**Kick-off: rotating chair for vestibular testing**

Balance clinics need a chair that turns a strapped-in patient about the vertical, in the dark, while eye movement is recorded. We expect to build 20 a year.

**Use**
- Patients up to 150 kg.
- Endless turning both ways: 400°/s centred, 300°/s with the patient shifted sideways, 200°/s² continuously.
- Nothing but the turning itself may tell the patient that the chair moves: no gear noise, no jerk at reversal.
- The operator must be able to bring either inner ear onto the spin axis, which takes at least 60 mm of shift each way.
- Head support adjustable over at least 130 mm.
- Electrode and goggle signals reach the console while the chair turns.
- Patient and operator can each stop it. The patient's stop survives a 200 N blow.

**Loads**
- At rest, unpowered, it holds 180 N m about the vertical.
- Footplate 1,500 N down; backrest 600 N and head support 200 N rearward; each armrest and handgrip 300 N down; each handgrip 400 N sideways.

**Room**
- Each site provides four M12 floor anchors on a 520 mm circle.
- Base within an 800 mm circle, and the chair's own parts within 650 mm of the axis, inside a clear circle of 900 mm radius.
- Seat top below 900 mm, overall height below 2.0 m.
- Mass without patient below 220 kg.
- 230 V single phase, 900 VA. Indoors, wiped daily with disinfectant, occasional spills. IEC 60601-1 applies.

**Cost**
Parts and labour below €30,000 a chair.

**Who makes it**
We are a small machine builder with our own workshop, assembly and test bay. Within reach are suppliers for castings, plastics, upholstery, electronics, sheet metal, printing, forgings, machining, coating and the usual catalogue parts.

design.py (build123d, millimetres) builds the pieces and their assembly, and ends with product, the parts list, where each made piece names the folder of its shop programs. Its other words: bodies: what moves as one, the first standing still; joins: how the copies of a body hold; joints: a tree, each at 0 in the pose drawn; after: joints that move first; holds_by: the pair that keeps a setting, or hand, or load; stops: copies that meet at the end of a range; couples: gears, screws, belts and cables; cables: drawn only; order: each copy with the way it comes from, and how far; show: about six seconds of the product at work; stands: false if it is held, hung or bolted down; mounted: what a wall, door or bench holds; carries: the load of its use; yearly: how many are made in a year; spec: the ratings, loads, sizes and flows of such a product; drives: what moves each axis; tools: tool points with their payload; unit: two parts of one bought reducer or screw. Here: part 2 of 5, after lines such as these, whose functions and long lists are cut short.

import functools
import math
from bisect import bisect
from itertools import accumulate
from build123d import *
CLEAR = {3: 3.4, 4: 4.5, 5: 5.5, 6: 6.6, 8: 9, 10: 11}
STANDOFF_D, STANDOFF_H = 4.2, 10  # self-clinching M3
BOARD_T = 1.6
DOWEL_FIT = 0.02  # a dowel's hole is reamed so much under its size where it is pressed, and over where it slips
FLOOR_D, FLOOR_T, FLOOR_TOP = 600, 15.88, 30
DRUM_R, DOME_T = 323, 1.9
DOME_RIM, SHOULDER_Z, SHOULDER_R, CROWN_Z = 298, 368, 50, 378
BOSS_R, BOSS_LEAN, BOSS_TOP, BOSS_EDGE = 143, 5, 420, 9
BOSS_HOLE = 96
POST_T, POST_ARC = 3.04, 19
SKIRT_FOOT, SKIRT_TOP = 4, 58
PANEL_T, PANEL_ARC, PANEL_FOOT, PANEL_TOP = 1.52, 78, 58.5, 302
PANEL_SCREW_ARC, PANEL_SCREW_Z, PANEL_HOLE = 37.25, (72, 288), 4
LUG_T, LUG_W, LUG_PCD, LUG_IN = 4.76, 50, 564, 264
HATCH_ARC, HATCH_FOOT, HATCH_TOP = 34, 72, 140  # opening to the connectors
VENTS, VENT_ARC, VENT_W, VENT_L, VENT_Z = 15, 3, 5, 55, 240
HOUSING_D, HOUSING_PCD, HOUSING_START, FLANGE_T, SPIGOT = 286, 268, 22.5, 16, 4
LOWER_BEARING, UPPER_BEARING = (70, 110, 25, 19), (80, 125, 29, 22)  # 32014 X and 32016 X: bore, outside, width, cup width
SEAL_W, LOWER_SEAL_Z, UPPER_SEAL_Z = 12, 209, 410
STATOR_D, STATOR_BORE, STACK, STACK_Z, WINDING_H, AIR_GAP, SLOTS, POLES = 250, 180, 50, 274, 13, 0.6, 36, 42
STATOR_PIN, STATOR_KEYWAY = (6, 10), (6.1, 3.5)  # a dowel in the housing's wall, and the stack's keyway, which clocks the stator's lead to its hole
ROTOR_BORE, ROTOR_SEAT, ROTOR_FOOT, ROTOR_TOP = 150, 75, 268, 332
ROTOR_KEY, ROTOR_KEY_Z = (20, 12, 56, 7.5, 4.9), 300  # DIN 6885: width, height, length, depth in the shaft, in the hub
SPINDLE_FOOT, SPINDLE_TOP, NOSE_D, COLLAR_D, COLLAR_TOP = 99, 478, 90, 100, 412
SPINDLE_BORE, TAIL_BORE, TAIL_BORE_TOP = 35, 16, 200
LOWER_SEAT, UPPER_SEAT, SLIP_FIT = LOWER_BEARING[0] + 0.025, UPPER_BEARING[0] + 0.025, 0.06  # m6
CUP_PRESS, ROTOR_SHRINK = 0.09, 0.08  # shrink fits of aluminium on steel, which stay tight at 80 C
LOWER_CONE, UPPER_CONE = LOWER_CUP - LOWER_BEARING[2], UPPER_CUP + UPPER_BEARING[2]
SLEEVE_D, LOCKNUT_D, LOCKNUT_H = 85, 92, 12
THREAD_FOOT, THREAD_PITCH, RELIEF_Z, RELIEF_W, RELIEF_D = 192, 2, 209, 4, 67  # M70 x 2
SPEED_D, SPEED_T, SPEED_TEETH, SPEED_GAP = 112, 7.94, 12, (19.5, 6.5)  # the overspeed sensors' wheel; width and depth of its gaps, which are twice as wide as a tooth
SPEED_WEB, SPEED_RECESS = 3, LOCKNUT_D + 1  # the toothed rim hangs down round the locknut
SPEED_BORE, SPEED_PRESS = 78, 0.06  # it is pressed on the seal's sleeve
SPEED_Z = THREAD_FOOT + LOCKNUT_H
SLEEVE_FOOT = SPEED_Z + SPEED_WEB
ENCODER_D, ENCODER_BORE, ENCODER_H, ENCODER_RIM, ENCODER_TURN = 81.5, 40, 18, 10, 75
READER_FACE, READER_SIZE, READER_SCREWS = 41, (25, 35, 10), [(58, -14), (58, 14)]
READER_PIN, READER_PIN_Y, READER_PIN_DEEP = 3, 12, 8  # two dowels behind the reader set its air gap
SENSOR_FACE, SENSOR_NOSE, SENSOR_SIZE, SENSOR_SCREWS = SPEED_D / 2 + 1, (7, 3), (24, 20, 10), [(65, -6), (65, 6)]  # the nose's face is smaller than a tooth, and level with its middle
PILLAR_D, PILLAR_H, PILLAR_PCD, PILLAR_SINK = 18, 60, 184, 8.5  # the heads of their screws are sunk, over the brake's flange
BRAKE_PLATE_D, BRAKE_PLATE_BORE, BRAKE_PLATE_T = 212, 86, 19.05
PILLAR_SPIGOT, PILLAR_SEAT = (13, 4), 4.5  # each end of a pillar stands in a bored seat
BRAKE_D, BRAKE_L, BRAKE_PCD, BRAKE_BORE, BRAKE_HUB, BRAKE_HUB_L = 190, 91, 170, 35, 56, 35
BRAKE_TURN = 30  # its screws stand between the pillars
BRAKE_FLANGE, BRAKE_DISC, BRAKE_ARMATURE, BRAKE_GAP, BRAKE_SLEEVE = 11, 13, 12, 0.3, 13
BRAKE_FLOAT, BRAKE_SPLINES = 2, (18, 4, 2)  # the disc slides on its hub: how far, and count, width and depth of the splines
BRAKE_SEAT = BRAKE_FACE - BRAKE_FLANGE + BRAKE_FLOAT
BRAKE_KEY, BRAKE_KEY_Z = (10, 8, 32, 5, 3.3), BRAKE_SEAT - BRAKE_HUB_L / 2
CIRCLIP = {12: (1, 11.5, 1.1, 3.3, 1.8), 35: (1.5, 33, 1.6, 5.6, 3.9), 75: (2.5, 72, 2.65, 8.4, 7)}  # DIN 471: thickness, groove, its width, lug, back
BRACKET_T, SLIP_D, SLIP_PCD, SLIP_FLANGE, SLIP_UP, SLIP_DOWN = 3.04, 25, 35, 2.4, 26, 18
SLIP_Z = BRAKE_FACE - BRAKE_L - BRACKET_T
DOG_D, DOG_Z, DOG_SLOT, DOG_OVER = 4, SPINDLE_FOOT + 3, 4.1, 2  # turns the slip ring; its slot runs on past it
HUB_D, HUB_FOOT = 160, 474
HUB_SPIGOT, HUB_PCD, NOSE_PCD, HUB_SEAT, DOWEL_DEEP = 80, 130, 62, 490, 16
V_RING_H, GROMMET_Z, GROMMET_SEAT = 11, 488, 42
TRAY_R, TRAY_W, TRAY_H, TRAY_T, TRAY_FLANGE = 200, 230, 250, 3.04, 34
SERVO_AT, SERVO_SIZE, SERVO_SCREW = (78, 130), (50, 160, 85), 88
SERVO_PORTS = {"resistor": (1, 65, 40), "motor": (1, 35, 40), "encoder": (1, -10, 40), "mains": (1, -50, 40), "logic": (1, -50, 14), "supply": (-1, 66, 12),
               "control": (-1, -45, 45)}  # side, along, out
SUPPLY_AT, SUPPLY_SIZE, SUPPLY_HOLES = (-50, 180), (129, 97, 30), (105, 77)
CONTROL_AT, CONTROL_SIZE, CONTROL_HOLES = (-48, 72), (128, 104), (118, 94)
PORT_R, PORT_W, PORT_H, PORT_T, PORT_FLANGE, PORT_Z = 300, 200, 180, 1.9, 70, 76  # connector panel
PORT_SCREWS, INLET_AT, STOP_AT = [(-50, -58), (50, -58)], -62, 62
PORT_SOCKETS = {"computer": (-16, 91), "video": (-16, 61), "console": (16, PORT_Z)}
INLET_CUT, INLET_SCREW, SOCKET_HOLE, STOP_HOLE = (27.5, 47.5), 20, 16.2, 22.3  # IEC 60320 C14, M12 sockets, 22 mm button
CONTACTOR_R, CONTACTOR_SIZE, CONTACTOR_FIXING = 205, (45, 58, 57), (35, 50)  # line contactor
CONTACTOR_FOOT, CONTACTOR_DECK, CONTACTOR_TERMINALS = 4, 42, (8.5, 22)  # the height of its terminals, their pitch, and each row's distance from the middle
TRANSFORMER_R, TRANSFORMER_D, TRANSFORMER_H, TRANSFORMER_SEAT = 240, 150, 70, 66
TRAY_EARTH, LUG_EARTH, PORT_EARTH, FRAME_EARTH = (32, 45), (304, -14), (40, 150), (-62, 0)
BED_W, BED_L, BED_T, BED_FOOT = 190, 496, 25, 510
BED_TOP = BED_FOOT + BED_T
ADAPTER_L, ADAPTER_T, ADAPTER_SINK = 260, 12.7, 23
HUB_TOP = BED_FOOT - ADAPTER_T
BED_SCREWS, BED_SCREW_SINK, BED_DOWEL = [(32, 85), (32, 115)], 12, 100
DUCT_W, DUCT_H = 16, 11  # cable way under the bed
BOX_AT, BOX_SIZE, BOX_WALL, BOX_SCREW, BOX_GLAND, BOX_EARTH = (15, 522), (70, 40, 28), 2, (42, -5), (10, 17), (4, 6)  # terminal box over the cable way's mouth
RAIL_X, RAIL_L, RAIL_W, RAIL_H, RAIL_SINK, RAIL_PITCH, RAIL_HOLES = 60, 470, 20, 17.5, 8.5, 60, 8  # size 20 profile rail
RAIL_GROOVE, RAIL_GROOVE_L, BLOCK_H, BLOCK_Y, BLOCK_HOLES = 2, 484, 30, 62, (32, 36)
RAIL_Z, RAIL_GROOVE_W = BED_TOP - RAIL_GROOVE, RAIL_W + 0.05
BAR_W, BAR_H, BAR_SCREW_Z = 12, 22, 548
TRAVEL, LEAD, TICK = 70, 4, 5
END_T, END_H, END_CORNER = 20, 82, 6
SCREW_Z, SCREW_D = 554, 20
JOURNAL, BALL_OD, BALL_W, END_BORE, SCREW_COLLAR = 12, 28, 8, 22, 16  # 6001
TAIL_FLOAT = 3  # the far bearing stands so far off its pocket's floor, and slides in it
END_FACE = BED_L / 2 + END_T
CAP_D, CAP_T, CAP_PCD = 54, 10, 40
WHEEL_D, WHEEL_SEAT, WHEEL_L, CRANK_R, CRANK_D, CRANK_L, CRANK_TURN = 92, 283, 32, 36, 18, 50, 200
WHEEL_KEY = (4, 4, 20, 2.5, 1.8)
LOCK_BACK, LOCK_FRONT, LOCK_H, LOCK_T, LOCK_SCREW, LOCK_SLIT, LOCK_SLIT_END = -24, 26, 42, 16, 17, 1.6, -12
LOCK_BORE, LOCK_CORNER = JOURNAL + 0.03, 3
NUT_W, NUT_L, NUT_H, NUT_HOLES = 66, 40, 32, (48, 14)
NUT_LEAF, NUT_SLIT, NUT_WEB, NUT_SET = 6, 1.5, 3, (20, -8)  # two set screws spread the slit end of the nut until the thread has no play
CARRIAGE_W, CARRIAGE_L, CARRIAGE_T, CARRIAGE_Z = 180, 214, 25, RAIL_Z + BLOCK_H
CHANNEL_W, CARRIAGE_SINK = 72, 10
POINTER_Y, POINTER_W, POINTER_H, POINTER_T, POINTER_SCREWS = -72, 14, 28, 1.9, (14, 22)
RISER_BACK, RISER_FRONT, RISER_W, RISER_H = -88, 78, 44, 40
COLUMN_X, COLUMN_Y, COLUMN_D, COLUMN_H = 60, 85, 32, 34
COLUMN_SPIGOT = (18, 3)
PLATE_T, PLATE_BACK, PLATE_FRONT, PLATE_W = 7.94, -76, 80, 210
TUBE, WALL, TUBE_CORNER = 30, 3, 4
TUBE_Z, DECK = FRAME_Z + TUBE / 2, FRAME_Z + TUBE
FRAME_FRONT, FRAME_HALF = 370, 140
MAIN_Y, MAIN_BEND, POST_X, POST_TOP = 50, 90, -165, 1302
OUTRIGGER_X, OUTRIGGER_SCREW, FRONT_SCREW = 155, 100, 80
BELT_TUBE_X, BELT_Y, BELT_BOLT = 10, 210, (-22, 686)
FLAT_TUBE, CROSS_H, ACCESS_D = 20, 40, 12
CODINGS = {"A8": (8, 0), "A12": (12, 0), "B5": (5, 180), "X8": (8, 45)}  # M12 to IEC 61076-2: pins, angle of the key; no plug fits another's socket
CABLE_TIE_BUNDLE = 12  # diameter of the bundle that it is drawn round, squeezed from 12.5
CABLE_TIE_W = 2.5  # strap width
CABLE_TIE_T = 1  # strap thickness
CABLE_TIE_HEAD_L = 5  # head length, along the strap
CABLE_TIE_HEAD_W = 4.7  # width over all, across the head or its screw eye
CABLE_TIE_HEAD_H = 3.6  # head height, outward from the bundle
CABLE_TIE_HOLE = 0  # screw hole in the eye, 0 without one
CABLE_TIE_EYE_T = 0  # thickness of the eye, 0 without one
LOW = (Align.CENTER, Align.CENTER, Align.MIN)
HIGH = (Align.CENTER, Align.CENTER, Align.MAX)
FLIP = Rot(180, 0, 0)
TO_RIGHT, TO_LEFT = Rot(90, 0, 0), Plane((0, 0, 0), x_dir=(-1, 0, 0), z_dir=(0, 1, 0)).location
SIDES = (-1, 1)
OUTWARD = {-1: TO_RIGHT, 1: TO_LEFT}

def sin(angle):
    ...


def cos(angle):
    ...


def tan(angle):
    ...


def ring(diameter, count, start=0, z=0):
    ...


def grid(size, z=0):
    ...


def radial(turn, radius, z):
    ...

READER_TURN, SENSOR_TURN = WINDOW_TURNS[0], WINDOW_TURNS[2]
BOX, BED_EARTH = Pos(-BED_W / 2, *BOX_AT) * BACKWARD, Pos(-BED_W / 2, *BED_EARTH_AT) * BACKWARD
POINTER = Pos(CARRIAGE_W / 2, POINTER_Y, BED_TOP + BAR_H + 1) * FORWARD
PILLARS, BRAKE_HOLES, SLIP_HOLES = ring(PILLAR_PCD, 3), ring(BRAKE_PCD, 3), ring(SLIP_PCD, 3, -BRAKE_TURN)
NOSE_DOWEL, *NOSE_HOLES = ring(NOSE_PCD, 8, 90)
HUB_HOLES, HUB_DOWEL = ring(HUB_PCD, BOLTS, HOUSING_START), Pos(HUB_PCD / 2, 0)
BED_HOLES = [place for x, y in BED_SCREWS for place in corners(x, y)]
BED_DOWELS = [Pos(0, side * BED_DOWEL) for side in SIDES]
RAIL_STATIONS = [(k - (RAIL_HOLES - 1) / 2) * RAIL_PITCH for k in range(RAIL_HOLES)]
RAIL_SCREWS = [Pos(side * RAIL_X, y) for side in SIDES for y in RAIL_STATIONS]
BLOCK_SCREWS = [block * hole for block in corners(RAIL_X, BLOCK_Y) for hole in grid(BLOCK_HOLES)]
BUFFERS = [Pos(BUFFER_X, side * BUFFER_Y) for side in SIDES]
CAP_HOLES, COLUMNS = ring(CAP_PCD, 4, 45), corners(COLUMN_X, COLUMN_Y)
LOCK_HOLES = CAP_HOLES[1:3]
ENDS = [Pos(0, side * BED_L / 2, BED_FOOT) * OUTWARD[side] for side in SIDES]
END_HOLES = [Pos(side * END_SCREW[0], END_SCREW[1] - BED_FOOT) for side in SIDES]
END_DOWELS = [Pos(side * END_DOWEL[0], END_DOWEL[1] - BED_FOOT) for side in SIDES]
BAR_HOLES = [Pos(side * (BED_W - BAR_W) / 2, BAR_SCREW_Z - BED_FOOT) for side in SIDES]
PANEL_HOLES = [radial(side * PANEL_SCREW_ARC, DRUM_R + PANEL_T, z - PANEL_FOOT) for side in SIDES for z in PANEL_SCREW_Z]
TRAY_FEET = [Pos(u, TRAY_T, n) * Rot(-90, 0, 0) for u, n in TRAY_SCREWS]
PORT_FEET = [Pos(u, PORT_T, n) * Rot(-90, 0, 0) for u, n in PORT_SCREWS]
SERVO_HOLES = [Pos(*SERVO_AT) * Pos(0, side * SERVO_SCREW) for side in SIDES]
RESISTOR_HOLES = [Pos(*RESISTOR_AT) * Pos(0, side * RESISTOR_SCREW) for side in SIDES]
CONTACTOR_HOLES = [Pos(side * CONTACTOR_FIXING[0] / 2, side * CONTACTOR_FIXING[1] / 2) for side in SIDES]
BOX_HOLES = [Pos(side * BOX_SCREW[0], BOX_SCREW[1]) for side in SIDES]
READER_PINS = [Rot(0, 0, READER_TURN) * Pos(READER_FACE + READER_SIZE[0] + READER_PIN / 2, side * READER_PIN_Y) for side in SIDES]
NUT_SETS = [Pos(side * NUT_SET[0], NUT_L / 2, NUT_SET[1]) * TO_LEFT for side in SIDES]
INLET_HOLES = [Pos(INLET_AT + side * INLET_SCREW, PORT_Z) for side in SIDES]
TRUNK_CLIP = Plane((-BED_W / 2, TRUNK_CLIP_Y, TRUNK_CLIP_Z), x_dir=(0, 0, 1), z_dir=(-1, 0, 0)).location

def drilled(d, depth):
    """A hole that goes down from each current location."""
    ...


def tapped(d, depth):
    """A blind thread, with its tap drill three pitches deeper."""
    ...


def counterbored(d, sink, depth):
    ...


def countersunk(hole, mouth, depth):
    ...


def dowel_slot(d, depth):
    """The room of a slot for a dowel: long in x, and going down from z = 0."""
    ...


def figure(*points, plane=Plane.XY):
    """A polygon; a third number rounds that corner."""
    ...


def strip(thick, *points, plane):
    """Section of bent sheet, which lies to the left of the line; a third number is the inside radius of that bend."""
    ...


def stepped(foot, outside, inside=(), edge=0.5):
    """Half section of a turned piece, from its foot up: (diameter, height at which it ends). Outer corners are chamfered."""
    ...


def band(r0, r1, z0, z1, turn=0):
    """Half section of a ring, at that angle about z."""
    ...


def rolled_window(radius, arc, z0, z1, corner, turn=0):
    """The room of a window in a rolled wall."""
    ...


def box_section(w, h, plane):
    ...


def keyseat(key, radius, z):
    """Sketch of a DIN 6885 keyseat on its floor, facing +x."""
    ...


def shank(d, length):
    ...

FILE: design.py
SPINDLE_STEPS = [(BRAKE_BORE - SLIP_FIT, BRAKE_SEAT), (ENCODER_BORE - SLIP_FIT, THREAD_FOOT), (LOWER_BEARING[0], RELIEF_Z + RELIEF_W / 2), (LOWER_SEAT, ROTOR_FOOT - 10),
                 (ROTOR_SEAT + ROTOR_SHRINK, ROTOR_TOP), (UPPER_SEAT, UPPER_CONE), (COLLAR_D, COLLAR_TOP), (NOSE_D - SLIP_FIT, SPINDLE_TOP)]


def spindle_grooves():
    """Lower edge, width and diameter: the circlips of brake and rotor, and the thread's relief."""
    return [(BRAKE_SEAT - BRAKE_HUB_L - CIRCLIP[BRAKE_BORE][2], CIRCLIP[BRAKE_BORE][2], CIRCLIP[BRAKE_BORE][1]), (RELIEF_Z, RELIEF_W, RELIEF_D),
            (ROTOR_FOOT - CIRCLIP[ROTOR_SEAT][2], CIRCLIP[ROTOR_SEAT][2], CIRCLIP[ROTOR_SEAT][1])]


def make_spindle():
    with BuildPart() as spindle:
        revolve(stepped(SPINDLE_FOOT, SPINDLE_STEPS, edge=1), Axis.Z)
        with Locations(FLIP):
            countersunk(TAIL_BORE, TAIL_BORE + 2, TAIL_BORE_TOP - SPINDLE_FOOT)
        for z, width, d in spindle_grooves():
            revolve(band(d / 2, COLLAR_D / 2, z - SPINDLE_FOOT, z - SPINDLE_FOOT + width), Axis.Z, mode=Mode.SUBTRACT)
        extrude(keyseat(ROTOR_KEY, ROTOR_SEAT / 2, ROTOR_KEY_Z - SPINDLE_FOOT), ROTOR_KEY[1], mode=Mode.SUBTRACT)
        extrude(keyseat(BRAKE_KEY, BRAKE_BORE / 2, BRAKE_KEY_Z - SPINDLE_FOOT), BRAKE_KEY[1], mode=Mode.SUBTRACT)
        with BuildSketch(Plane.YZ):
            SlotCenterToCenter(2 * (DOG_Z + DOG_OVER - SPINDLE_FOOT), DOG_SLOT, rotation=90)
        extrude(amount=BRAKE_BORE, mode=Mode.SUBTRACT)
        with Locations((0, 0, SPINDLE_TOP - SPINDLE_FOOT)):
            countersunk(SPINDLE_BORE, SPINDLE_BORE + 2, SPINDLE_TOP - TAIL_BORE_TOP)
            with Locations(*NOSE_HOLES):
                tapped(8, 21)
            with Locations(NOSE_DOWEL):
                drilled(8 - DOWEL_FIT, DOWEL_DEEP)
    return spindle.part


def make_rotor_hub():
    """Shrunk on to the spindle; once it is cold, the magnet ring is bonded on from below."""
    with BuildPart() as hub:
        revolve(stepped(ROTOR_FOOT, [(ROTOR_BORE - SLIP_FIT, STACK_Z + STACK + 2), (ROTOR_BORE + 8, ROTOR_TOP)], [(ROTOR_SEAT, ROTOR_TOP)], edge=1), Axis.Z)
        Box(ROTOR_SEAT / 2 + ROTOR_KEY[4], ROTOR_KEY[0], ROTOR_TOP - ROTOR_FOOT, align=(Align.MIN, Align.CENTER, Align.MIN), mode=Mode.SUBTRACT)
    return hub.part


def make_seal_sleeve():
    """Pressed on the lower bearing's seat, so that the speed wheel can't slip."""
    with BuildPart() as sleeve:
        revolve(stepped(SPEED_Z, [(SPEED_BORE + SPEED_PRESS, SLEEVE_FOOT), (SLEEVE_D, LOWER_CONE)], [(LOWER_BEARING[0], LOWER_CONE)], edge=1), Axis.Z)
    return sleeve.part


def make_speed_wheel():
    """Pressed on the seal's sleeve and kept there by the locknut, which lies in its recess; the overspeed sensors count its teeth."""
    with BuildPart() as wheel:
        with BuildSketch():
            Circle(SPEED_D / 2)
            Circle(SPEED_BORE / 2, mode=Mode.SUBTRACT)
            with PolarLocations(SPEED_D / 2, SPEED_TEETH):
                RectangleRounded(2 * SPEED_GAP[1], SPEED_GAP[0], 2, mode=Mode.SUBTRACT)
        extrude(amount=SPEED_T)
        with Locations((0, 0, SPEED_T)):
            drilled(SPEED_RECESS, SPEED_T - SPEED_WEB)
    return wheel.part


def make_hub():
    top = HUB_TOP + SPIGOT
    with BuildPart() as hub:
        revolve(stepped(HUB_FOOT, [(HUB_D, HUB_TOP), (HUB_SPIGOT - 0.03, top)], [(NOSE_D, SPINDLE_TOP), (SPINDLE_BORE, GROMMET_Z), (GROMMET_SEAT, top)], edge=0.8), Axis.Z)
        with Locations((0, 0, top - HUB_FOOT)), Locations(*NOSE_HOLES):
            counterbored(8, top - HUB_SEAT, top - HUB_FOOT)
        with Locations(Pos(0, 0, top - HUB_FOOT) * NOSE_DOWEL):
            add(dowel_slot(8, top - HUB_FOOT), mode=Mode.SUBTRACT)
        with Locations(*HUB_HOLES):
            Hole(10 / 2)
        with Locations(Pos(0, 0, HUB_TOP - HUB_FOOT) * HUB_DOWEL):
            drilled(8 - DOWEL_FIT, 12)
    return hub.part


def make_pillar():
    spigot, long = PILLAR_SPIGOT[0] - SLIP_FIT, PILLAR_SPIGOT[1]
    with BuildPart() as pillar:
        revolve(stepped(-long, [(spigot, 0), (PILLAR_D, PILLAR_H), (spigot, PILLAR_H + long)], [(CLEAR[8], PILLAR_H + long)]), Axis.Z)
    return pillar.part


def make_brake_plate():
    with BuildPart() as plate:
        Cylinder(BRAKE_PLATE_D / 2, BRAKE_PLATE_T, align=LOW)
        Hole(BRAKE_PLATE_BORE / 2)
        with Locations(*[place * FLIP for place in PILLARS]):
            counterbored(8, PILLAR_SINK, BRAKE_PLATE_T)
        with Locations(*[Rot(0, 0, BRAKE_TURN) * hole for hole in BRAKE_HOLES]):
            Hole(8 / 2)
        with Locations((0, 0, BRAKE_PLATE_T)):
            with Locations(*PILLARS):
                drilled(PILLAR_SPIGOT[0], PILLAR_SEAT)
            with Locations(*READER_PINS):
                drilled(READER_PIN - DOWEL_FIT, READER_PIN_DEEP)
            with Locations(*[Rot(0, 0, READER_TURN) * Pos(*hole) for hole in READER_SCREWS]):
                tapped(3, 8)
    return plate.part


def make_slip_ring_bracket():
    with BuildPart() as bracket:
        with BuildSketch() as star:
            Circle(SLIP_PCD / 2 + 12)
            with PolarLocations(BRAKE_PCD / 4, 3):
                SlotCenterToCenter(BRAKE_PCD / 2, 22)
            fillet([v for v in star.vertices() if Vector(v).length < SLIP_PCD and abs(math.degrees(math.atan2(v.Y, v.X)) % 120 - 60) > 5], 10)
        extrude(amount=BRACKET_T)
        Hole(SLIP_D / 2 + 0.25)
        with Locations(*BRAKE_HOLES):
            Hole(CLEAR[8] / 2)
        with Locations(*SLIP_HOLES):
            Hole(3 / 2)
    return bracket.part


def make_stator_stack():
    with BuildPart() as stack:
        revolve(band(STATOR_BORE / 2, STATOR_D / 2, 0, STACK), Axis.Z)
        with PolarLocations(STATOR_BORE / 2, SLOTS):
            Box(4, 2, STACK, align=LOW, mode=Mode.SUBTRACT)  # slot mouths
        with PolarLocations(STATOR_D / 2, 1, READER_TURN):
            Box(2 * STATOR_KEYWAY[1], STATOR_KEYWAY[0], STACK, align=LOW, mode=Mode.SUBTRACT)  # keyway
    return stack.part


def make_stator_windings():
    inner, outer = STATOR_BORE / 2 + 2.5, STATOR_D / 2 - 6
    with BuildPart() as windings:
        revolve(figure((inner, 0), (outer, 0), (outer, WINDING_H, 4), (inner, WINDING_H, 4), plane=Plane.XZ), Axis.Z)
        with Locations(*ring(inner + outer, SLOTS, 180 / SLOTS, WINDING_H / 4)):
            Box(outer - inner + 4, 2, WINDING_H, align=LOW, mode=Mode.SUBTRACT)  # between the coils
    return windings.part


def make_motor_rotor():
    with BuildPart() as rotor:
        revolve(band(ROTOR_BORE / 2, STATOR_BORE / 2 - AIR_GAP, -2, STACK + 2), Axis.Z)
        with PolarLocations(STATOR_BORE / 2 - AIR_GAP, POLES):
            Box(10, 1, 3 * STACK, mode=Mode.SUBTRACT)  # between the magnets
    return rotor.part


def taper_rollers(bearing):
    """Half angle of a roller, its lean, the cones' apex, and the way from there to the roller's middle."""
    bore, outside, width, _ = bearing
    pitch, roller = (bore + outside) / 4, 0.23 * (outside - bore)
    lean = 14.3
    reach = pitch / sin(lean)
    return math.degrees(math.atan(roller / 2 / reach)), lean, 0.47 * width - reach * cos(lean), reach


def make_taper_cup(bearing):
    half, lean, apex, _ = taper_rollers(bearing)
    _, outside, _, width = bearing
    with BuildPart() as cup:
        revolve(figure((0.04 - apex * tan(lean + half), 0), (outside / 2, 0, 1.5), (outside / 2, width), (0.04 + (width - apex) * tan(lean + half), width), plane=Plane.XZ), Axis.Z)
    return cup.part


def make_taper_cone(bearing):
    half, lean, apex, reach = taper_rollers(bearing)
    bore, outside, width, _ = bearing
    low, high, long, rib = 0.13 * width, 0.81 * width, 0.66 * width, 0.08 * (outside - bore)
    r_low, r_high = [(z - apex) * tan(lean - half) + 0.15 for z in (low, high)]
    with BuildPart() as cone:
        revolve(figure((bore / 2, 0, 1), (r_low + rib / 3, 0), (r_low + rib / 3, low / 2), (r_low, low / 2), (r_high, high), (r_high + rib, high + 1), (r_high + rib, width), (bore / 2, width, 1.5), plane=Plane.XZ), Axis.Z)
        with Locations(*[turn * Pos(0, 0, apex) * Rot(0, lean, 0) * Pos(0, 0, reach) for turn in ring(0, 24)]):
            Cone((reach - long / 2) * tan(half), (reach + long / 2) * tan(half), long)
    return cone.part


def make_shaft_seal(d, outside):
    """DIN 3760 form A; the air side is on z = 0."""
    r, h = d / 2, (outside - d) / 2
    case = [(0.93, 0), (1, 0.1), (1, 0.9), (0.93, 1), (0.76, 1), (0.72, 0.95), (0.72, 0.28)]
    lip = [(0.3, 0.28), (0.25, 0.42), (0.38, 0.6), (0.38, 0.85), (0.3, 0.95), (0.23, 0.95), (0, 0.72), (0.2, 0.28), (0.22, 0)]
    with BuildPart() as seal:
        revolve(figure(*[(r + a * h, b * SEAL_W) for a, b in case], *[(r + a * SEAL_W, b * SEAL_W) for a, b in lip], plane=Plane.XZ), Axis.Z)
    return seal.part


def make_v_ring():
    r = NOSE_D / 2 - 1  # its free size: it is stretched on to the spindle, and its lip presses on the boss
    with BuildPart() as seal:
        revolve(figure((r, 4.2), (r + 7, -1.2), (r + 8, -1.2), (r + 3.5, 4.5), (r + 7, 4.5), (r + 6, V_RING_H), (r, V_RING_H), plane=Plane.XZ), Axis.Z)
    return seal.part


def make_locknut():
    with BuildPart() as nut:
        revolve(stepped(0, [(LOCKNUT_D, LOCKNUT_H)], [(LOWER_BEARING[0], LOCKNUT_H)], edge=1), Axis.Z)
        with PolarLocations(LOCKNUT_D / 2, 4):
            Box(7, 8, LOCKNUT_H, align=LOW, mode=Mode.SUBTRACT)  # for the hook spanner
    return nut.part


ENCODER_SET = [radial(turn, 28, 14) for turn in (0, 90)]


def make_encoder_ring():
    with BuildPart() as part:
        revolve(stepped(0, [(ENCODER_D, ENCODER_RIM), (56, ENCODER_H)], [(ENCODER_BORE, ENCODER_H)]), Axis.Z)
        with Locations(*ENCODER_SET):
            drilled(4, 10)
    return part.part


def make_pickup(face, size, screws):
    """The encoder's reader, or an overspeed sensor's case: a block that looks at the axis."""
    with BuildPart() as block:
        with Locations((face, 0, 0)):
            Box(*size, align=(Align.MIN, Align.CENTER, Align.MIN))
        fillet(block.edges().filter_by(Axis.Z), 1.5)
        with Locations(*screws):
            Hole(CLEAR[3] / 2)
        with Locations(radial(0, face + size[0], size[2] / 2)):
            Cylinder(3.4, 4, align=LOW)  # cable sleeve
    return block.part


def make_overspeed_sensor():
    case = make_pickup(SENSOR_FACE + SENSOR_NOSE[1], SENSOR_SIZE, SENSOR_SCREWS)
    with BuildPart() as sensor:
        add(case)
        with Locations(radial(0, SENSOR_FACE, SENSOR_SIZE[2] / 2)):
            Cylinder(SENSOR_NOSE[0] / 2, SENSOR_NOSE[1], align=LOW)
    return sensor.part


BRAKE_COIL = BRAKE_FLANGE + BRAKE_DISC + BRAKE_GAP / 2 + BRAKE_ARMATURE
BRAKE_LEADS = 50  # from the mounting face
BRAKE_OUTLET = radial(BRAKE_TURN - SENSOR_TURN, BRAKE_D / 2 - 1, BRAKE_LEADS)


def make_brake_body():
    with BuildPart() as body:
        revolve(band(BRAKE_HUB / 2 + 0.5, BRAKE_D / 2, 0, BRAKE_FLANGE - BRAKE_GAP / 2), Axis.Z)
        revolve(figure((BRAKE_HUB / 2 + 0.5, BRAKE_COIL), (BRAKE_D / 2, BRAKE_COIL), (BRAKE_D / 2, BRAKE_L - 1.6), (BRAKE_D / 2 - 1.6, BRAKE_L), (BRAKE_HUB / 2 + 0.5, BRAKE_L), plane=Plane.XZ), Axis.Z)
        with Locations(*BRAKE_HOLES):
            Cylinder(BRAKE_SLEEVE / 2, BRAKE_COIL + 1, align=LOW)
            Hole(4.2)
        with Locations(BRAKE_OUTLET):
            Cylinder(4, 6, align=LOW)  # cable sleeve
    return body.part


def make_brake_armature():
    """The brake is released: the coil holds the armature off the disc."""
    with BuildPart() as plate:
        revolve(band(BRAKE_HUB / 2 + 0.5, BRAKE_D / 2 - 0.5, BRAKE_COIL - BRAKE_ARMATURE, BRAKE_COIL), Axis.Z)
        with Locations(*BRAKE_HOLES):
            Hole(BRAKE_SLEEVE / 2 + 0.2)
    return plate.part


def make_brake_hub():
    count, width, deep = BRAKE_SPLINES
    with BuildPart() as hub:
        revolve(stepped(0, [(BRAKE_HUB, BRAKE_HUB_L)], [(BRAKE_BORE, BRAKE_HUB_L)]), Axis.Z)
        Box(BRAKE_BORE / 2 + BRAKE_KEY[4], BRAKE_KEY[0], BRAKE_HUB_L, align=(Align.MIN, Align.CENTER, Align.MIN), mode=Mode.SUBTRACT)
        with PolarLocations(BRAKE_HUB / 2, count):
            Box(2 * deep, width, BRAKE_HUB_L, align=LOW, mode=Mode.SUBTRACT)
    return hub.part


def make_brake_disc():
    """It floats on the hub's splines, so that the springs clamp both its linings."""
    count, width, deep = BRAKE_SPLINES
    with BuildPart() as disc:
        revolve(band(BRAKE_HUB / 2 + 0.1, (BRAKE_PCD - BRAKE_SLEEVE) / 2 - 1, 0, BRAKE_DISC), Axis.Z)
        with PolarLocations(BRAKE_HUB / 2, count):
            Box(2 * deep - 0.4, width - 0.06, BRAKE_DISC, align=LOW)
    return disc.part


SLIP_OUTLET, SLIP_EARTH = [radial(SENSOR_TURN - BRAKE_TURN - turn, SLIP_D / 2 - 1, 7 - SLIP_DOWN) for turn in (0, 38)]


def make_slip_ring_case():
    with BuildPart() as case:
        revolve(figure((0, -SLIP_DOWN), (SLIP_D / 2, -SLIP_DOWN, 1), (SLIP_D / 2, -SLIP_FLANGE), (22, -SLIP_FLANGE), (22, 0), (SLIP_D / 2, 0), (SLIP_D / 2, SLIP_UP, 1), (6.1, SLIP_UP),
                       (6.1, 0), (0, 0), plane=Plane.XZ), Axis.Z)
        with Locations(*SLIP_HOLES):
            Hole(CLEAR[3] / 2)
        with Locations(SLIP_OUTLET):
            Cylinder(5, 5, align=LOW)
        with Locations(SLIP_EARTH):
            Cylinder(2.5, 5, align=LOW)
    return case.part


def make_slip_ring_rotor():
    with BuildPart() as rotor:
        revolve(stepped(0, [(12, DOG_Z + 4 - SLIP_Z)]), Axis.Z)
        with Locations(radial(0, 0, DOG_Z - SLIP_Z)):
            Cylinder(DOG_D / 2, SLIP_D / 2 - 0.5, align=LOW)
    return rotor.part


# ---------------------------------------------------------------- drum cover
def make_dome():
    """Dome and boss in one spinning; the boss's top is on z = 0 and the rim lies toward +z."""
    with BuildPart() as dome:
        revolve(strip(DOME_T, (BOSS_HOLE / 2, 0), (BOSS_R, 0, BOSS_EDGE), (BOSS_R + BOSS_LEAN, BOSS_TOP - CROWN_Z, BOSS_EDGE), (DRUM_R, BOSS_TOP - SHOULDER_Z, SHOULDER_R),
                      (DRUM_R, BOSS_TOP - DOME_RIM), plane=Plane.XZ), Axis.Z)
    return dome.part


def make_post():
    with BuildPart() as post:
        revolve(band(DRUM_R - POST_T, DRUM_R, 0, DOME_RIM - FLOOR_TOP, -POST_ARC / 2), Axis.Z, POST_ARC)
        with Locations(*[radial(side * (45 - PANEL_SCREW_ARC), DRUM_R + 1, z - FLOOR_TOP) for side in SIDES for z in PANEL_SCREW_Z]):
            drilled(3, 2 * POST_T)
    return post.part


def make_skirt():
    with BuildPart() as skirt:
        revolve(band(DRUM_R, DRUM_R + POST_T, 0, SKIRT_TOP - SKIRT_FOOT), Axis.Z)
    return skirt.part


def make_cover_lug():
    with BuildPart() as lug:
        with BuildSketch():
            add(figure((LUG_IN, -LUG_W / 2, 10), (DRUM_R, -LUG_W / 2), (DRUM_R, LUG_W / 2), (LUG_IN, LUG_W / 2, 10)))
            Circle(DRUM_R - POST_T, mode=Mode.INTERSECT)
            with Locations((LUG_PCD / 2, 0)):
                Circle(CLEAR[10] / 2, mode=Mode.SUBTRACT)  # wide, to centre the boss on the spindle
            with Locations(LUG_EARTH):
                Circle(5 / 2, mode=Mode.SUBTRACT)
        extrude(amount=LUG_T)
    return lug.part


def make_panel():
    with BuildPart() as panel:
        revolve(band(DRUM_R, DRUM_R + PANEL_T, 0, PANEL_TOP - PANEL_FOOT, -PANEL_ARC / 2), Axis.Z, PANEL_ARC)
        with Locations(*PANEL_HOLES):
            drilled(PANEL_HOLE, 2 * PANEL_T)
    return panel.part


VENT_TURNS = [(k - (VENTS - 1) / 2) * VENT_ARC for k in range(VENTS)]


def make_rear_panel():
    plain = make_panel()
    with BuildPart() as panel:
        add(plain)
        add(rolled_window(DRUM_R, HATCH_ARC, HATCH_FOOT - PANEL_FOOT, HATCH_TOP - PANEL_FOOT, 8), mode=Mode.SUBTRACT)
        with BuildSketch(*[radial(turn, DRUM_R, VENT_Z - PANEL_FOOT) for turn in VENT_TURNS]):
            SlotOverall(VENT_L, VENT_W, rotation=90)
        extrude(amount=2 * PANEL_T, both=True, mode=Mode.SUBTRACT)
    return panel.part


# ---------------------------------------------------------------- electrics in the drum
def angle_section(height, flange, thick):
    """An upright sheet whose face is on z = 0, with its foot folded back."""
    return strip(thick, (height, 0), (0, 0, thick), (0, -flange), plane=Plane.YZ)


def make_tray():
    with BuildPart() as tray:
        extrude(angle_section(TRAY_H, TRAY_FLANGE, TRAY_T), TRAY_W / 2, both=True)
        fillet(tray.edges().filter_by(Axis.Z).group_by(Axis.Y)[-1], 8)
        with Locations(*TRAY_FEET):
            drilled(CLEAR[6], TRAY_T)
        for d, places in ((5, [*SERVO_HOLES, Pos(*TRAY_EARTH)]), (4, RESISTOR_HOLES), (CLEAR[3], [Pos(*SUPPLY_AT) * hole for hole in grid(SUPPLY_HOLES)]), (STANDOFF_D, [Pos(*CONTROL_AT) * hole for hole in grid(CONTROL_HOLES)])):
            with Locations(*places):
                drilled(d, TRAY_T)
    return tray.part


def make_connector_panel():
    with BuildPart() as panel:
        extrude(angle_section(PORT_H, PORT_FLANGE, PORT_T), PORT_W / 2, both=True)
        fillet(panel.edges().filter_by(Axis.Z).group_by(Axis.Y)[-1], 8)
        with Locations(*PORT_FEET):
            drilled(CLEAR[6], PORT_T)
        with BuildSketch():
            with Locations((INLET_AT, PORT_Z)):
                RectangleRounded(*INLET_CUT, 2)
            with Locations(*INLET_HOLES):
                Circle(CLEAR[3] / 2)
            with Locations(*PORT_SOCKETS.values()):
                Circle(SOCKET_HOLE / 2)
            with Locations((STOP_AT, PORT_Z)):
                Circle(STOP_HOLE / 2)
            with Locations(PORT_EARTH):
                Circle(5 / 2)
        extrude(amount=-PORT_T, mode=Mode.SUBTRACT)
    return panel.part


def circuit_board(size, holes):
    with BuildPart() as board:
        with BuildSketch():
            RectangleRounded(*size, 3)
            with Locations(*grid(holes)):
                Circle(1.6, mode=Mode.SUBTRACT)
        extrude(amount=BOARD_T)
    return board.part


def make_control_board():
    return circuit_board(CONTROL_SIZE, CONTROL_HOLES)


def servo_port(name):
    side, along, out = SERVO_PORTS[name]
    return Pos(side * SERVO_SIZE[0] / 2, along, out) * Rot(0, 90 * side, 0)


def make_servo_drive():
    w, length, h = SERVO_SIZE
    with BuildPart() as drive:
        Box(w, length, h, align=LOW)
        Box(w, 2 * SERVO_SCREW + 14, 3, align=LOW)
        with Locations((0, 0, h)), GridLocations(6, 0, 7, 1):
            Box(3, length, 14, align=HIGH, mode=Mode.SUBTRACT)  # cooling fins
        with Locations(*[servo_port(name) for name in SERVO_PORTS]):
            Box(14, 24, 10, align=LOW)  # plug-in terminals
        with Locations(*[(0, side * SERVO_SCREW) for side in SIDES]):
            Hole(CLEAR[5] / 2)
    return drive.part


SUPPLY_TERMINALS = [(SUPPLY_SIZE[0] / 2 - 8.5, -41 + 9.5 * k) for k in range(7)]


def make_power_supply():
    length, w, h = SUPPLY_SIZE
    with BuildPart() as supply:
        with Locations((-8.5, 0, 0)):
            Box(length - 17, w, h, align=LOW)
        Box(length, w, 4, align=LOW)
        with Locations(*SUPPLY_TERMINALS):
            Box(17, 9.5, 17, align=LOW)
            Cylinder(3.3, 19.5, align=LOW)
        with Locations((-8.5, 0, h)), GridLocations(10, 0, 10, 1):
            Box(4, w - 20, 2, align=HIGH, mode=Mode.SUBTRACT)  # vents
        with Locations(*[hole * FLIP for hole in grid(SUPPLY_HOLES)]):
            drilled(3, 3.8)
    return supply.part


def make_flanged_case(size, screw):
    """The mains filter, the inrush limiter or the braking resistor: a case on a base with two screws along x."""
    with BuildPart() as case:
        Box(*size, align=LOW)
        fillet(case.edges().filter_by(Axis.X).group_by(Axis.Z)[-1], 3)
        Box(2 * screw + 12, size[1], 1.5, align=LOW)
        with Locations(*[(side * screw, 0) for side in SIDES]):
            Hole(CLEAR[4] / 2)
    return case.part


def contactor_terminal(k, side):
    """The k-th from the middle, on the line's side (1) or the load's (-1)."""
    return Pos(k * CONTACTOR_TERMINALS[0], side * CONTACTOR_TERMINALS[1], CONTACTOR_DECK)


def make_contactor():
    w, length, h = CONTACTOR_SIZE
    with BuildPart() as contactor:
        Box(w, length, CONTACTOR_DECK, align=LOW)
        Box(w, length / 2, h, align=LOW)
        with Locations(*[hole * Pos(0, 0, CONTACTOR_FOOT) for hole in CONTACTOR_HOLES]):
            Box(10, 10, h, align=LOW, mode=Mode.SUBTRACT)  # room for the screws
            Hole(CLEAR[4] / 2)
    return contactor.part


def make_transformer():
    r = TRANSFORMER_D / 2
    with BuildPart() as core:
        revolve(figure((4.5, 0), (r, 0, 14), (r, TRANSFORMER_H, 14), (30, TRANSFORMER_H), (22, TRANSFORMER_SEAT), (4.5, TRANSFORMER_SEAT), plane=Plane.XZ), Axis.Z)
    return core.part


def make_ring_terminal():
    with BuildPart() as lug:
        Cylinder(5, 0.8, align=LOW)
        Box(10, 5, 0.8, align=(Align.MIN, Align.CENTER, Align.MIN))
        with Locations(radial(0, 9, 2.8)):
            Cylinder(2.7, 11, align=LOW)
        Hole(2.65)
    return lug.part


def make_inlet():
    with BuildPart() as inlet:
        extrude(figure((15.5, 26, 2), (-15.5, 26, 2), (-26.5, 0, 8), (-15.5, -26, 2), (15.5, -26, 2), (26.5, 0, 8)), 3)
        with BuildSketch():
            RectangleRounded(INLET_CUT[0] - 0.4, INLET_CUT[1] - 0.4, 2.3)
        extrude(amount=-24)
        extrude(figure((-12.3, -21.8), (12.3, -21.8), (12.3, -10.2), (7.3, -5.2), (-7.3, -5.2), (-12.3, -10.2), plane=Plane.XY.offset(3)), -16.5, mode=Mode.SUBTRACT)
        with Locations((-7, -15.5, -14), (7, -15.5, -14), (0, -11.5, -14)):
            Box(2, 4, 15.5, align=LOW)  # pins
        with Locations((0, -11.5, -24), (-4, 14, -24), (4, 14, -24)):
            Box(0.8, 4.8, 8, align=HIGH)  # tabs
        with Locations((0, 14, 3)):
            Box(19.2, 13, 5, align=HIGH, mode=Mode.SUBTRACT)  # the rocker's well
        with Locations((0, 0.3, 3)):
            Box(23, 7, 0.8, align=LOW)  # fuse drawer
        with Locations(*[(side * INLET_SCREW, 0, 3) for side in SIDES]):
            countersunk(CLEAR[3], 6.72, 3)
    return inlet.part


def make_inlet_rocker():
    with BuildPart() as rocker:
        extrude(figure((-9.5, -2), (9.5, -2), (9.5, 6.5), (0, 4), (-9.5, 3.8), plane=Plane.XZ.offset(-14)), 6.4, both=True)
    return rocker.part


def make_stop_body():
    with BuildPart() as body:
        revolve(figure((0, -13), (11, -13), (11, 0), (14.75, 0), (14.75, 11, 1.2), (9.1, 11), (9.1, 5), (0, 5), plane=Plane.XZ), Axis.Z)
    return body.part


def make_stop_head():
    with BuildPart() as head:
        revolve(figure((0, 10), (9.05, 10), (9.05, 20), (20, 20, 1.5), (20, 39, 9.5), (0, 39), plane=Plane.XZ), Axis.Z)
    return head.part


def make_stop_contacts():
    with BuildPart() as contacts:
        Box(29.5, 29.5, 6, align=HIGH)
        with GridLocations(10, 0, 2, 1):
            Box(9.7, 38, 34, align=HIGH)
    return contacts.part


def make_socket(coding):
    """M12, IEC 61076-2; the panel's face is on z = 0."""
    pins, key = CODINGS[coding]
    with BuildPart() as socket:
        revolve(figure((0, -19), (4.2, -19), (4.2, -15), (8, -15), (8, 0), (10, 0), (10, 4), (6, 4), (6, -5), (4.2, -5), (4.2, 3.5), (0, 3.5), plane=Plane.XZ), Axis.Z)
        inner = {"A12": ring(2, 3, z=3.5), "X8": []}.get(coding, [Pos(0, 0, 3.5)])
        with Locations(*ring(5.5, pins - len(inner), key + 20, 3.5), *inner):
            drilled(0.9, 7)
        with Locations(*ring(8.4, 1, key, 3.5)):
            Box(1.4, 1.7, 8.5, align=HIGH, mode=Mode.SUBTRACT)  # keyway
    return socket.part

def make_cable_plug(coding):
    with BuildPart() as plug:
        revolve(figure((0, 4), (4.35, 4), (4.35, -4.5), (6, -4.5), (6, 4), (7.5, 4), (7.5, 14), (6.5, 15), (7, 30), (5, 42), (0, 42), plane=Plane.XZ), Axis.Z)
        with Locations(*ring(8.4, 1, CODINGS[coding][1], 4)):
            Box(1.1, 1.4, 8, align=HIGH)  # key
    return plug.part


def make_patient_socket():
    """Plastic and touch-proof, IEC 60601-1: it takes no M12 plug, and its plug enters no M12 socket. The panel's face is on z = 0."""
    with BuildPart() as socket:
        revolve(figure((0, -19), (4.2, -19), (4.2, -15), (7, -15), (7, 0), (9.25, 0), (9.25, 4), (4.8, 4), (4.8, -9), (0, -9), plane=Plane.XZ), Axis.Z)
        with Locations(*ring(4.4, 4, z=-9)):
            drilled(0.9, 5)
    return socket.part


def make_patient_plug():
    with BuildPart() as plug:
        revolve(figure((0, -3), (3.8, -3), (3.8, -9), (4.75, -9), (4.75, 4), (7, 4), (7, 28), (5, 42), (0, 42), plane=Plane.XZ), Axis.Z)
    return plug.part


def make_buckle_socket():
    """M8, IEC 61076-2-104; the panel's face is on z = 0."""
    with BuildPart() as socket:
        revolve(figure((0, -19), (2.6, -19), (2.6, -12), (5, -12), (5, 0), (6.5, 0), (6.5, 4), (4, 4), (4, -3), (2.6, -3), (2.6, 3.5), (0, 3.5), plane=Plane.XZ), Axis.Z)
        with Locations(*ring(3.2, 4, z=3.5)):
            drilled(0.9, 5)
    return socket.part


def make_buckle_plug():
    with BuildPart() as plug:
        revolve(figure((0, 4), (2.75, 4), (2.75, -2.5), (4, -2.5), (4, 4), (5, 4), (5, 12), (4.4, 13), (4.6, 30), (3, 42), (0, 42), plane=Plane.XZ), Axis.Z)
    return plug.part


BOX_INLET = Pos(BOX_AT[0], BED_FOOT + DUCT_H / 2 - BOX_AT[1])
BOX_OUTLETS = [Pos(BOX_SIZE[0] / 2, *at) * Rot(0, 90, 0) for at in (BOX_GLAND, BOX_EARTH)]
BOX_STRIP = (-14, 0, 14)  # the middle of the terminals' top


def make_terminal_box():
    """The slip ring's loose leads come in through its floor; the chair's cable and the earth wire leave by its end."""
    length, w, h = BOX_SIZE
    with BuildPart() as box:
        with BuildSketch():
            RectangleRounded(length, w, 4)
            with Locations((0, BOX_SCREW[1])):
                SlotCenterToCenter(2 * BOX_SCREW[0], 12)
        extrude(amount=BOX_WALL)
        with BuildSketch():
            RectangleRounded(length, w, 4)
            offset(amount=-BOX_WALL, mode=Mode.SUBTRACT)
        extrude(amount=h - BOX_WALL)
        with Locations(BOX_STRIP):
            Box(30, w - 8, BOX_STRIP[2], align=HIGH)  # terminals
        with Locations(BOX_OUTLETS[0]):
            Cylinder(7, 14, align=LOW)  # gland
        for d, place in ((8, BOX_OUTLETS[0] * Pos(0, 0, 14)), (3, BOX_OUTLETS[1])):
            with Locations(place):
                drilled(d, 14 + BOX_WALL)
        with Locations(BOX_INLET):
            Hole(DUCT_H / 2)
        with Locations(*BOX_HOLES):
            Hole(CLEAR[4] / 2)
    return box.part


def make_terminal_lid():
    with BuildPart() as lid:
        with BuildSketch():
            RectangleRounded(*BOX_SIZE[:2], 4)
        extrude(amount=BOX_WALL)
        chamfer(lid.edges().group_by(Axis.Z)[-1], 1)
    return lid.part


def make_cable_tie_tie():
    r = CABLE_TIE_BUNDLE / 2
    with BuildPart() as tie:
        with Locations((-r - CABLE_TIE_T / 2, 0, -r - CABLE_TIE_HEAD_H / 2)):
            Box(CABLE_TIE_HEAD_L, CABLE_TIE_HEAD_W, CABLE_TIE_HEAD_H)
            fillet(tie.edges().filter_by(Axis.Z), CABLE_TIE_HEAD_L / 5)
            fillet(tie.faces().sort_by(Axis.Z)[0].edges(), CABLE_TIE_T / 3)
            Box(CABLE_TIE_T * 2, CABLE_TIE_W + 0.6, CABLE_TIE_HEAD_H, mode=Mode.SUBTRACT)  # the slot for the tail
            Box(CABLE_TIE_T, CABLE_TIE_W, CABLE_TIE_HEAD_H)  # the tail, cut flush
        with BuildSketch(Plane.XZ):  # the strap leaves the head sideways and comes back down into it
            Circle(r + CABLE_TIE_T)
            with Locations((-(r + CABLE_TIE_T) / 2, -(r + CABLE_TIE_T) / 2)):
                Rectangle(r + CABLE_TIE_T, r + CABLE_TIE_T)
            Circle(r, mode=Mode.SUBTRACT)
            with Locations((-r / 2, -r / 2)):
                Rectangle(r, r, mode=Mode.SUBTRACT)
        extrude(amount=CABLE_TIE_W / 2, both=True)
        if CABLE_TIE_HOLE:  # the screw eye below the head, its back flush with the head's side, so that the tail runs along the wall
            with BuildSketch(Plane((-r - CABLE_TIE_T / 2 - CABLE_TIE_HEAD_L / 2, 0, -r - CABLE_TIE_HEAD_H - CABLE_TIE_HOLE), (0, 1, 0), (1, 0, 0))):
                Circle(CABLE_TIE_HOLE)
                with Locations((0, CABLE_TIE_HOLE / 2 + 0.5)):
                    Rectangle(1.4 * CABLE_TIE_HOLE, CABLE_TIE_HOLE + 1)
                Circle(CABLE_TIE_HOLE / 2, mode=Mode.SUBTRACT)
            extrude(amount=CABLE_TIE_EYE_T)
    return tie.part


# ---------------------------------------------------------------- slide
def make_adapter_plate():
    with BuildPart() as plate:
        Box(BED_W, ADAPTER_L, ADAPTER_T, align=HIGH)
        Hole(HUB_SPIGOT / 2)
        with Locations(*HUB_HOLES):
            countersunk(CLEAR[10], ADAPTER_SINK, ADAPTER_T)
        for d, places in ((8, BED_HOLES), (8 - DOWEL_FIT, BED_DOWELS)):
            with Locations(*places):
                Hole(d / 2)
        with Locations(HUB_DOWEL):
            add(dowel_slot(8, ADAPTER_T), mode=Mode.SUBTRACT)
    return plate.part


def make_bed():
    foot = Pos(0, 0, -BED_FOOT)
    with BuildPart() as bed:
        Box(BED_W, BED_L, BED_T, align=LOW)
        with BuildSketch(Plane.XY.offset(BED_T)), GridLocations(2 * RAIL_X, 0, 2, 1):
            RectangleRounded(RAIL_GROOVE_W, RAIL_GROOVE_L, 6)
        extrude(amount=-RAIL_GROOVE, mode=Mode.SUBTRACT)
        with BuildSketch(), Locations((-BED_W / 2, 0)):
            SlotCenterToCenter(BED_W, DUCT_W)
        extrude(amount=DUCT_H, mode=Mode.SUBTRACT)
        with Locations((0, 0, BED_T)):
            with Locations(*BED_HOLES):
                counterbored(8, BED_SCREW_SINK, BED_T)
            with Locations(*BUFFERS):
                drilled(8, BED_T)
            with Locations(BED_DOWELS[0]):
                drilled(8 + DOWEL_FIT, BED_T)
            with Locations(BED_DOWELS[1] * Rot(0, 0, 90)):
                add(dowel_slot(8, BED_T), mode=Mode.SUBTRACT)
        with Locations((0, 0, BED_T - RAIL_GROOVE)), Locations(*RAIL_SCREWS):
            tapped(5, 13)
        with Locations(*[foot * end for end in ENDS]):
            with Locations(*END_HOLES):
                tapped(6, 16)
            with Locations(*END_DOWELS):
                drilled(5 - DOWEL_FIT, 12)
        with Locations(foot * TRUNK_CLIP, *[foot * BOX * hole for hole in BOX_HOLES]):
            tapped(4, 10)
        with Locations(foot * BED_EARTH):
            tapped(5, 10)
    return bed.part


def make_side_bar():
    with BuildPart() as bar:
        Box(BAR_W, BED_L, BAR_H, align=LOW)
        with Locations(*[Pos(0, side * BED_L / 2, BAR_SCREW_Z - BED_TOP) * OUTWARD[side] for side in SIDES]):
            tapped(5, 14)
    return bar.part


TICK_W, TICK_DEEP = 0.8, 0.2
TICKS = [(POINTER_Y + offset, 8 if offset == 0 else 6 if offset % 10 == 0 else 4) for offset in range(-TRAVEL, TRAVEL + 1, TICK)]


def make_scale_bar():
    plain = make_side_bar()
    with BuildPart() as bar:
        add(plain)
        with BuildSketch(Plane.XY.offset(BAR_H)):
            for y, length in TICKS:
                with Locations((BAR_W / 2, y)):
                    SlotCenterToCenter(2 * length, TICK_W)
        extrude(amount=-TICK_DEEP, mode=Mode.SUBTRACT)
    return bar.part


def make_end_plate():
    with BuildPart() as plate:
        extrude(figure((-BED_W / 2, 0), (BED_W / 2, 0), (BED_W / 2, END_H, END_CORNER), (-BED_W / 2, END_H, END_CORNER)), END_T)
        with Locations((0, SCREW_Z - BED_FOOT, END_T)):
            drilled(END_BORE, END_T)
            drilled(BALL_OD, 2 * BALL_W)
            Cone(BALL_OD / 2, BALL_OD / 2 + 0.4, 0.4, align=HIGH, mode=Mode.SUBTRACT)
            with Locations(*CAP_HOLES):
                drilled(5, END_T)
        with Locations((0, 0, END_T)):
            with Locations(*END_HOLES):
                counterbored(6, 7, END_T)
            with Locations(*BAR_HOLES):
                counterbored(5, 6, END_T)
            with Locations(END_DOWELS[1]):
                drilled(5 + DOWEL_FIT, END_T)
            with Locations(END_DOWELS[0]):
                add(dowel_slot(5, END_T), mode=Mode.SUBTRACT)
    return plate.part


def make_bearing_cap():
    with BuildPart() as cap:
        revolve(stepped(0, [(CAP_D, CAP_T)], [(END_BORE, CAP_T)]), Axis.Z)
        with Locations((0, 0, CAP_T)), Locations(*CAP_HOLES):
            counterbored(5, 5.5, CAP_T)
    return cap.part


def make_wheel_spacer():
    with BuildPart() as spacer:
        revolve(stepped(END_FACE, [(SCREW_COLLAR, WHEEL_SEAT)], [(JOURNAL + 0.1, WHEEL_SEAT)], edge=0.3), Axis.Z)
    return spacer.part


def make_lock_block():
    with BuildPart() as block:
        with BuildSketch(), Locations(((LOCK_BACK + LOCK_FRONT) / 2, 0)):
            RectangleRounded(LOCK_FRONT - LOCK_BACK, LOCK_H, LOCK_CORNER)
        extrude(amount=LOCK_T)
        Hole(LOCK_BORE / 2)
        with Locations((LOCK_SLIT_END, 0, 0)):
            Box(LOCK_FRONT - LOCK_SLIT_END, LOCK_SLIT, LOCK_T, align=(Align.MIN, Align.CENTER, Align.MIN), mode=Mode.SUBTRACT)
        with Locations(*LOCK_HOLES):
            Hole(CLEAR[5] / 2)
        with Locations(Pos(LOCK_SCREW, LOCK_H / 2, LOCK_T / 2) * TO_LEFT):
            drilled(CLEAR[6], LOCK_H / 2)
            drilled(6, LOCK_H)
    return block.part


CHANNEL_H = SCREW_Z + NUT_H / 2 - CARRIAGE_Z


def make_carriage():
    with BuildPart() as carriage:
        Box(CARRIAGE_W, CARRIAGE_L, CARRIAGE_T, align=LOW)
        Box(CHANNEL_W, CARRIAGE_L, CHANNEL_H, align=LOW, mode=Mode.SUBTRACT)
        with Locations((0, 0, CARRIAGE_T)):
            with Locations(*BLOCK_SCREWS):
                counterbored(5, CARRIAGE_SINK, CARRIAGE_T)
            with Locations(*grid(NUT_HOLES)):
                counterbored(6, CARRIAGE_SINK, CARRIAGE_T)
            with Locations(*COLUMNS):
                drilled(10, CARRIAGE_T)
        with Locations(*[Pos(0, 0, -CARRIAGE_Z) * POINTER * Pos(0, v) for v in POINTER_SCREWS]):
            tapped(3, 6)
    return carriage.part


def make_pointer():
    with BuildPart() as pointer:
        extrude(figure((0, 0, 0.5), (POINTER_W / 2, 7), (POINTER_W / 2, POINTER_H, 2), (-POINTER_W / 2, POINTER_H, 2), (-POINTER_W / 2, 7)), POINTER_T)
        with Locations(*[(0, v) for v in POINTER_SCREWS]):
            Hole(CLEAR[3] / 2)
    return pointer.part


def make_riser():
    with BuildPart() as riser:
        extrude(figure((RISER_BACK, -RISER_W / 2, 3), (RISER_FRONT, -RISER_W / 2, 3), (RISER_FRONT, RISER_W / 2, 3), (RISER_BACK, RISER_W / 2, 3)), RISER_H)
        with Locations(*[(side * COLUMN_X, 0, RISER_H) for side in SIDES]):
            drilled(CLEAR[10], RISER_H)
            drilled(COLUMN_SPIGOT[0], COLUMN_SPIGOT[1] + 0.5)
    return riser.part


def make_column():
    with BuildPart() as column:
        revolve(stepped(-COLUMN_SPIGOT[1], [(COLUMN_SPIGOT[0] - 0.2, 0), (COLUMN_D, COLUMN_H)], [(CLEAR[10], COLUMN_H)]), Axis.Z)
    return column.part


def rail_section(play):
    w, waist, h = RAIL_W / 2 + play, 7.3 + play, RAIL_H
    half = [(w, -play), (w, 0.45 * h), (waist, 0.58 * h), (waist, 0.68 * h), (w, 0.8 * h), (w, 0.95 * h + play), (w - 0.05 * h, h + play)]
    return figure(*half, *[(-x, z) for x, z in half[::-1]], plane=Plane.XZ)


def make_rail():
    with BuildPart() as rail:
        extrude(rail_section(0), RAIL_L / 2, both=True)
        with Locations(*[(0, y, RAIL_H) for y in RAIL_STATIONS]):
            drilled(9.5, RAIL_SINK)
            drilled(6, RAIL_H)
    return rail.part


def make_rail_block():
    with BuildPart() as block:
        with Locations((0, 0, 4.6)):
            Box(43.9, 50.5, BLOCK_H - 4.6, align=LOW)
            Box(42.6, 77.5, BLOCK_H - 6, align=LOW)  # end caps and wipers
        extrude(rail_section(0.1), 40, both=True, mode=Mode.SUBTRACT)
        with Locations(*grid(BLOCK_HOLES, BLOCK_H)):
            drilled(5, 6)
    return block.part


SCREW_SHOULDER, SCREW_END, SCREW_TAIL = END_FACE - 2 * BALL_W, WHEEL_SEAT + WHEEL_L - 1, -END_FACE - LOCK_T - 1
TAIL_SHOULDER = -SCREW_SHOULDER - TAIL_FLOAT
WHEEL_KEY_Z = WHEEL_SEAT + WHEEL_L / 2


def make_lead_screw():
    """Tr20 x 4, its ends turned by the supplier; the handwheel's end is toward +z."""
    thread, d, (_, groove, width, _, _) = BED_L / 2 - 5, JOURNAL - 0.01, CIRCLIP[JOURNAL]
    with BuildPart() as screw:
        with Locations((0, 0, SCREW_TAIL)):
            Cylinder(d / 2, SCREW_END - SCREW_TAIL, align=LOW)
        with Locations((0, 0, TAIL_SHOULDER)):
            Cylinder(SCREW_COLLAR / 2, SCREW_SHOULDER - TAIL_SHOULDER, align=LOW)
        Cylinder(SCREW_D / 2, 2 * thread)
        chamfer(screw.edges().filter_by(GeomType.CIRCLE).filter_by(lambda e: abs(e.arc_center.Z) > END_FACE or e.radius > SCREW_COLLAR / 2 + 1), 0.6)
        revolve(band(groove / 2, JOURNAL, TAIL_SHOULDER - BALL_W - width, TAIL_SHOULDER - BALL_W), Axis.Z, mode=Mode.SUBTRACT)
        extrude(keyseat(WHEEL_KEY, JOURNAL / 2, WHEEL_KEY_Z), WHEEL_KEY[1], mode=Mode.SUBTRACT)
        with Locations((0, 0, SCREW_END)):
            tapped(5, 12)
    return screw.part


def make_slide_nut():
    with BuildPart() as nut:
        Box(NUT_W, NUT_L, NUT_H)
        with Locations(TO_RIGHT):
            Hole(SCREW_D / 2 + 0.05)
        with Locations(*grid(NUT_HOLES, NUT_H / 2)):
            tapped(6, 15)
        with Locations((0, NUT_L / 2 - NUT_LEAF - NUT_SLIT / 2, NUT_H / 2 - NUT_WEB)):
            Box(NUT_W, NUT_SLIT, NUT_H, align=HIGH, mode=Mode.SUBTRACT)
        with Locations(*NUT_SETS):
            drilled(5, NUT_LEAF)
    return nut.part


WHEEL_WEB, WHEEL_RING = 26, (34, 52)


def make_handwheel():
    r = WHEEL_D / 2
    with BuildPart() as wheel:
        revolve(figure((JOURNAL / 2, 0), (13, 0), (14, 17, 3), (r - 14, 19), (r - 12, 14, 2), (r, 14, 7), (r, WHEEL_L, 7), (r - 17, WHEEL_L, 3), (r - 19, WHEEL_WEB), (14, WHEEL_WEB), (13, WHEEL_L),
                       (JOURNAL / 2, WHEEL_L), plane=Plane.XZ), Axis.Z)
        Box(JOURNAL / 2 + WHEEL_KEY[4], WHEEL_KEY[0], WHEEL_L, align=(Align.MIN, Align.CENTER, Align.MIN), mode=Mode.SUBTRACT)
    return wheel.part


def make_crank():
    with BuildPart() as crank:
        revolve(figure((0, 0), (6, 0), (6, 6), (CRANK_D / 2 - 1.5, 9), (CRANK_D / 2, CRANK_L, 4), (0, CRANK_L), plane=Plane.XZ), Axis.Z)
    return crank.part


def make_lever_stud():
    with BuildPart() as stud:
        revolve(stepped(0, [(10, 4), (8.6, 16)], edge=0.4), Axis.Z)
        revolve(shank(6, 32), Axis.Z)
    return stud.part


def make_lever():
    with BuildPart() as lever:
        for x, z, w, h in ((0, 14, 4.3, 3.5), (14, 17, 3.8, 3), (30, 24, 4.5, 3.1), (45, 27, 4.8, 2.8)):
            with BuildSketch(Plane.YZ.offset(x)), Locations((0, z)):
                Ellipse(w, h)
        loft()
        revolve(figure((0, 4), (7, 4), (6.2, 20, 1.2), (0, 20), plane=Plane.XZ), Axis.Z)
        Cylinder(4.3, 16, align=LOW, mode=Mode.SUBTRACT)
    return lever.part


# ---------------------------------------------------------------- chair frame
def make_seat_plate():
    with BuildPart() as plate:
        extrude(figure((PLATE_BACK, -PLATE_W / 2, 8), (PLATE_FRONT, -PLATE_W / 2, 8), (PLATE_FRONT, PLATE_W / 2, 8), (PLATE_BACK, PLATE_W / 2, 8)), PLATE_T)
        with Locations(*COLUMNS):
            Hole(CLEAR[10] / 2)
        with Locations(FRAME_EARTH):
            Hole(5 / 2)
    return plate.part


MAIN_RUN, MAIN_RISE = FRAME_FRONT - TUBE - POST_X, POST_TOP - TUBE_Z


def make_main_tube():
    """Seat bearer and back post in one; the front end is at the origin."""
    with BuildPart() as tube:
        with BuildLine(Plane.XZ) as path:
            FilletPolyline((0, 0), (-MAIN_RUN, 0), (-MAIN_RUN, MAIN_RISE), radius=MAIN_BEND)
        sweep(box_section(TUBE, TUBE, Plane.YZ), path.line)
    return tube.part


def cut_tube(w, h, y0, y1, seats=(), holes=()):
    """Box tube along y. seats: places on the wall that a cushion lies on, with an access hole opposite; holes: (diameter, place) in one wall."""
    with BuildPart() as tube:
        extrude(box_section(w, h, Plane.XZ.offset(-y0)), y1 - y0, dir=(0, 1, 0))
        for place in seats:
            with Locations(place):
                drilled(CLEAR[6], WALL)
            with Locations(place * Pos(0, 0, -WALL)):
                drilled(ACCESS_D, w)
        for d, place in holes:
            with Locations(place):
                drilled(d, WALL)
    return tube.part


def make_front_tube():
    return cut_tube(TUBE, TUBE, -FRAME_HALF, FRAME_HALF, [Pos(0, side * FRONT_SCREW, TUBE / 2) for side in SIDES])


def make_outrigger():
    return cut_tube(TUBE, TUBE, MAIN_Y + TUBE / 2, FRAME_HALF, [Pos(0, OUTRIGGER_SCREW, TUBE / 2)])


SIDE_RAIL_L = FRAME_FRONT - OUTRIGGER_X - 1.5 * TUBE


def make_side_rail():
    return cut_tube(TUBE, TUBE, 0, SIDE_RAIL_L)


def make_belt_tube():
    return cut_tube(TUBE, TUBE, MAIN_Y + TUBE / 2, BELT_Y - PLATE_T)
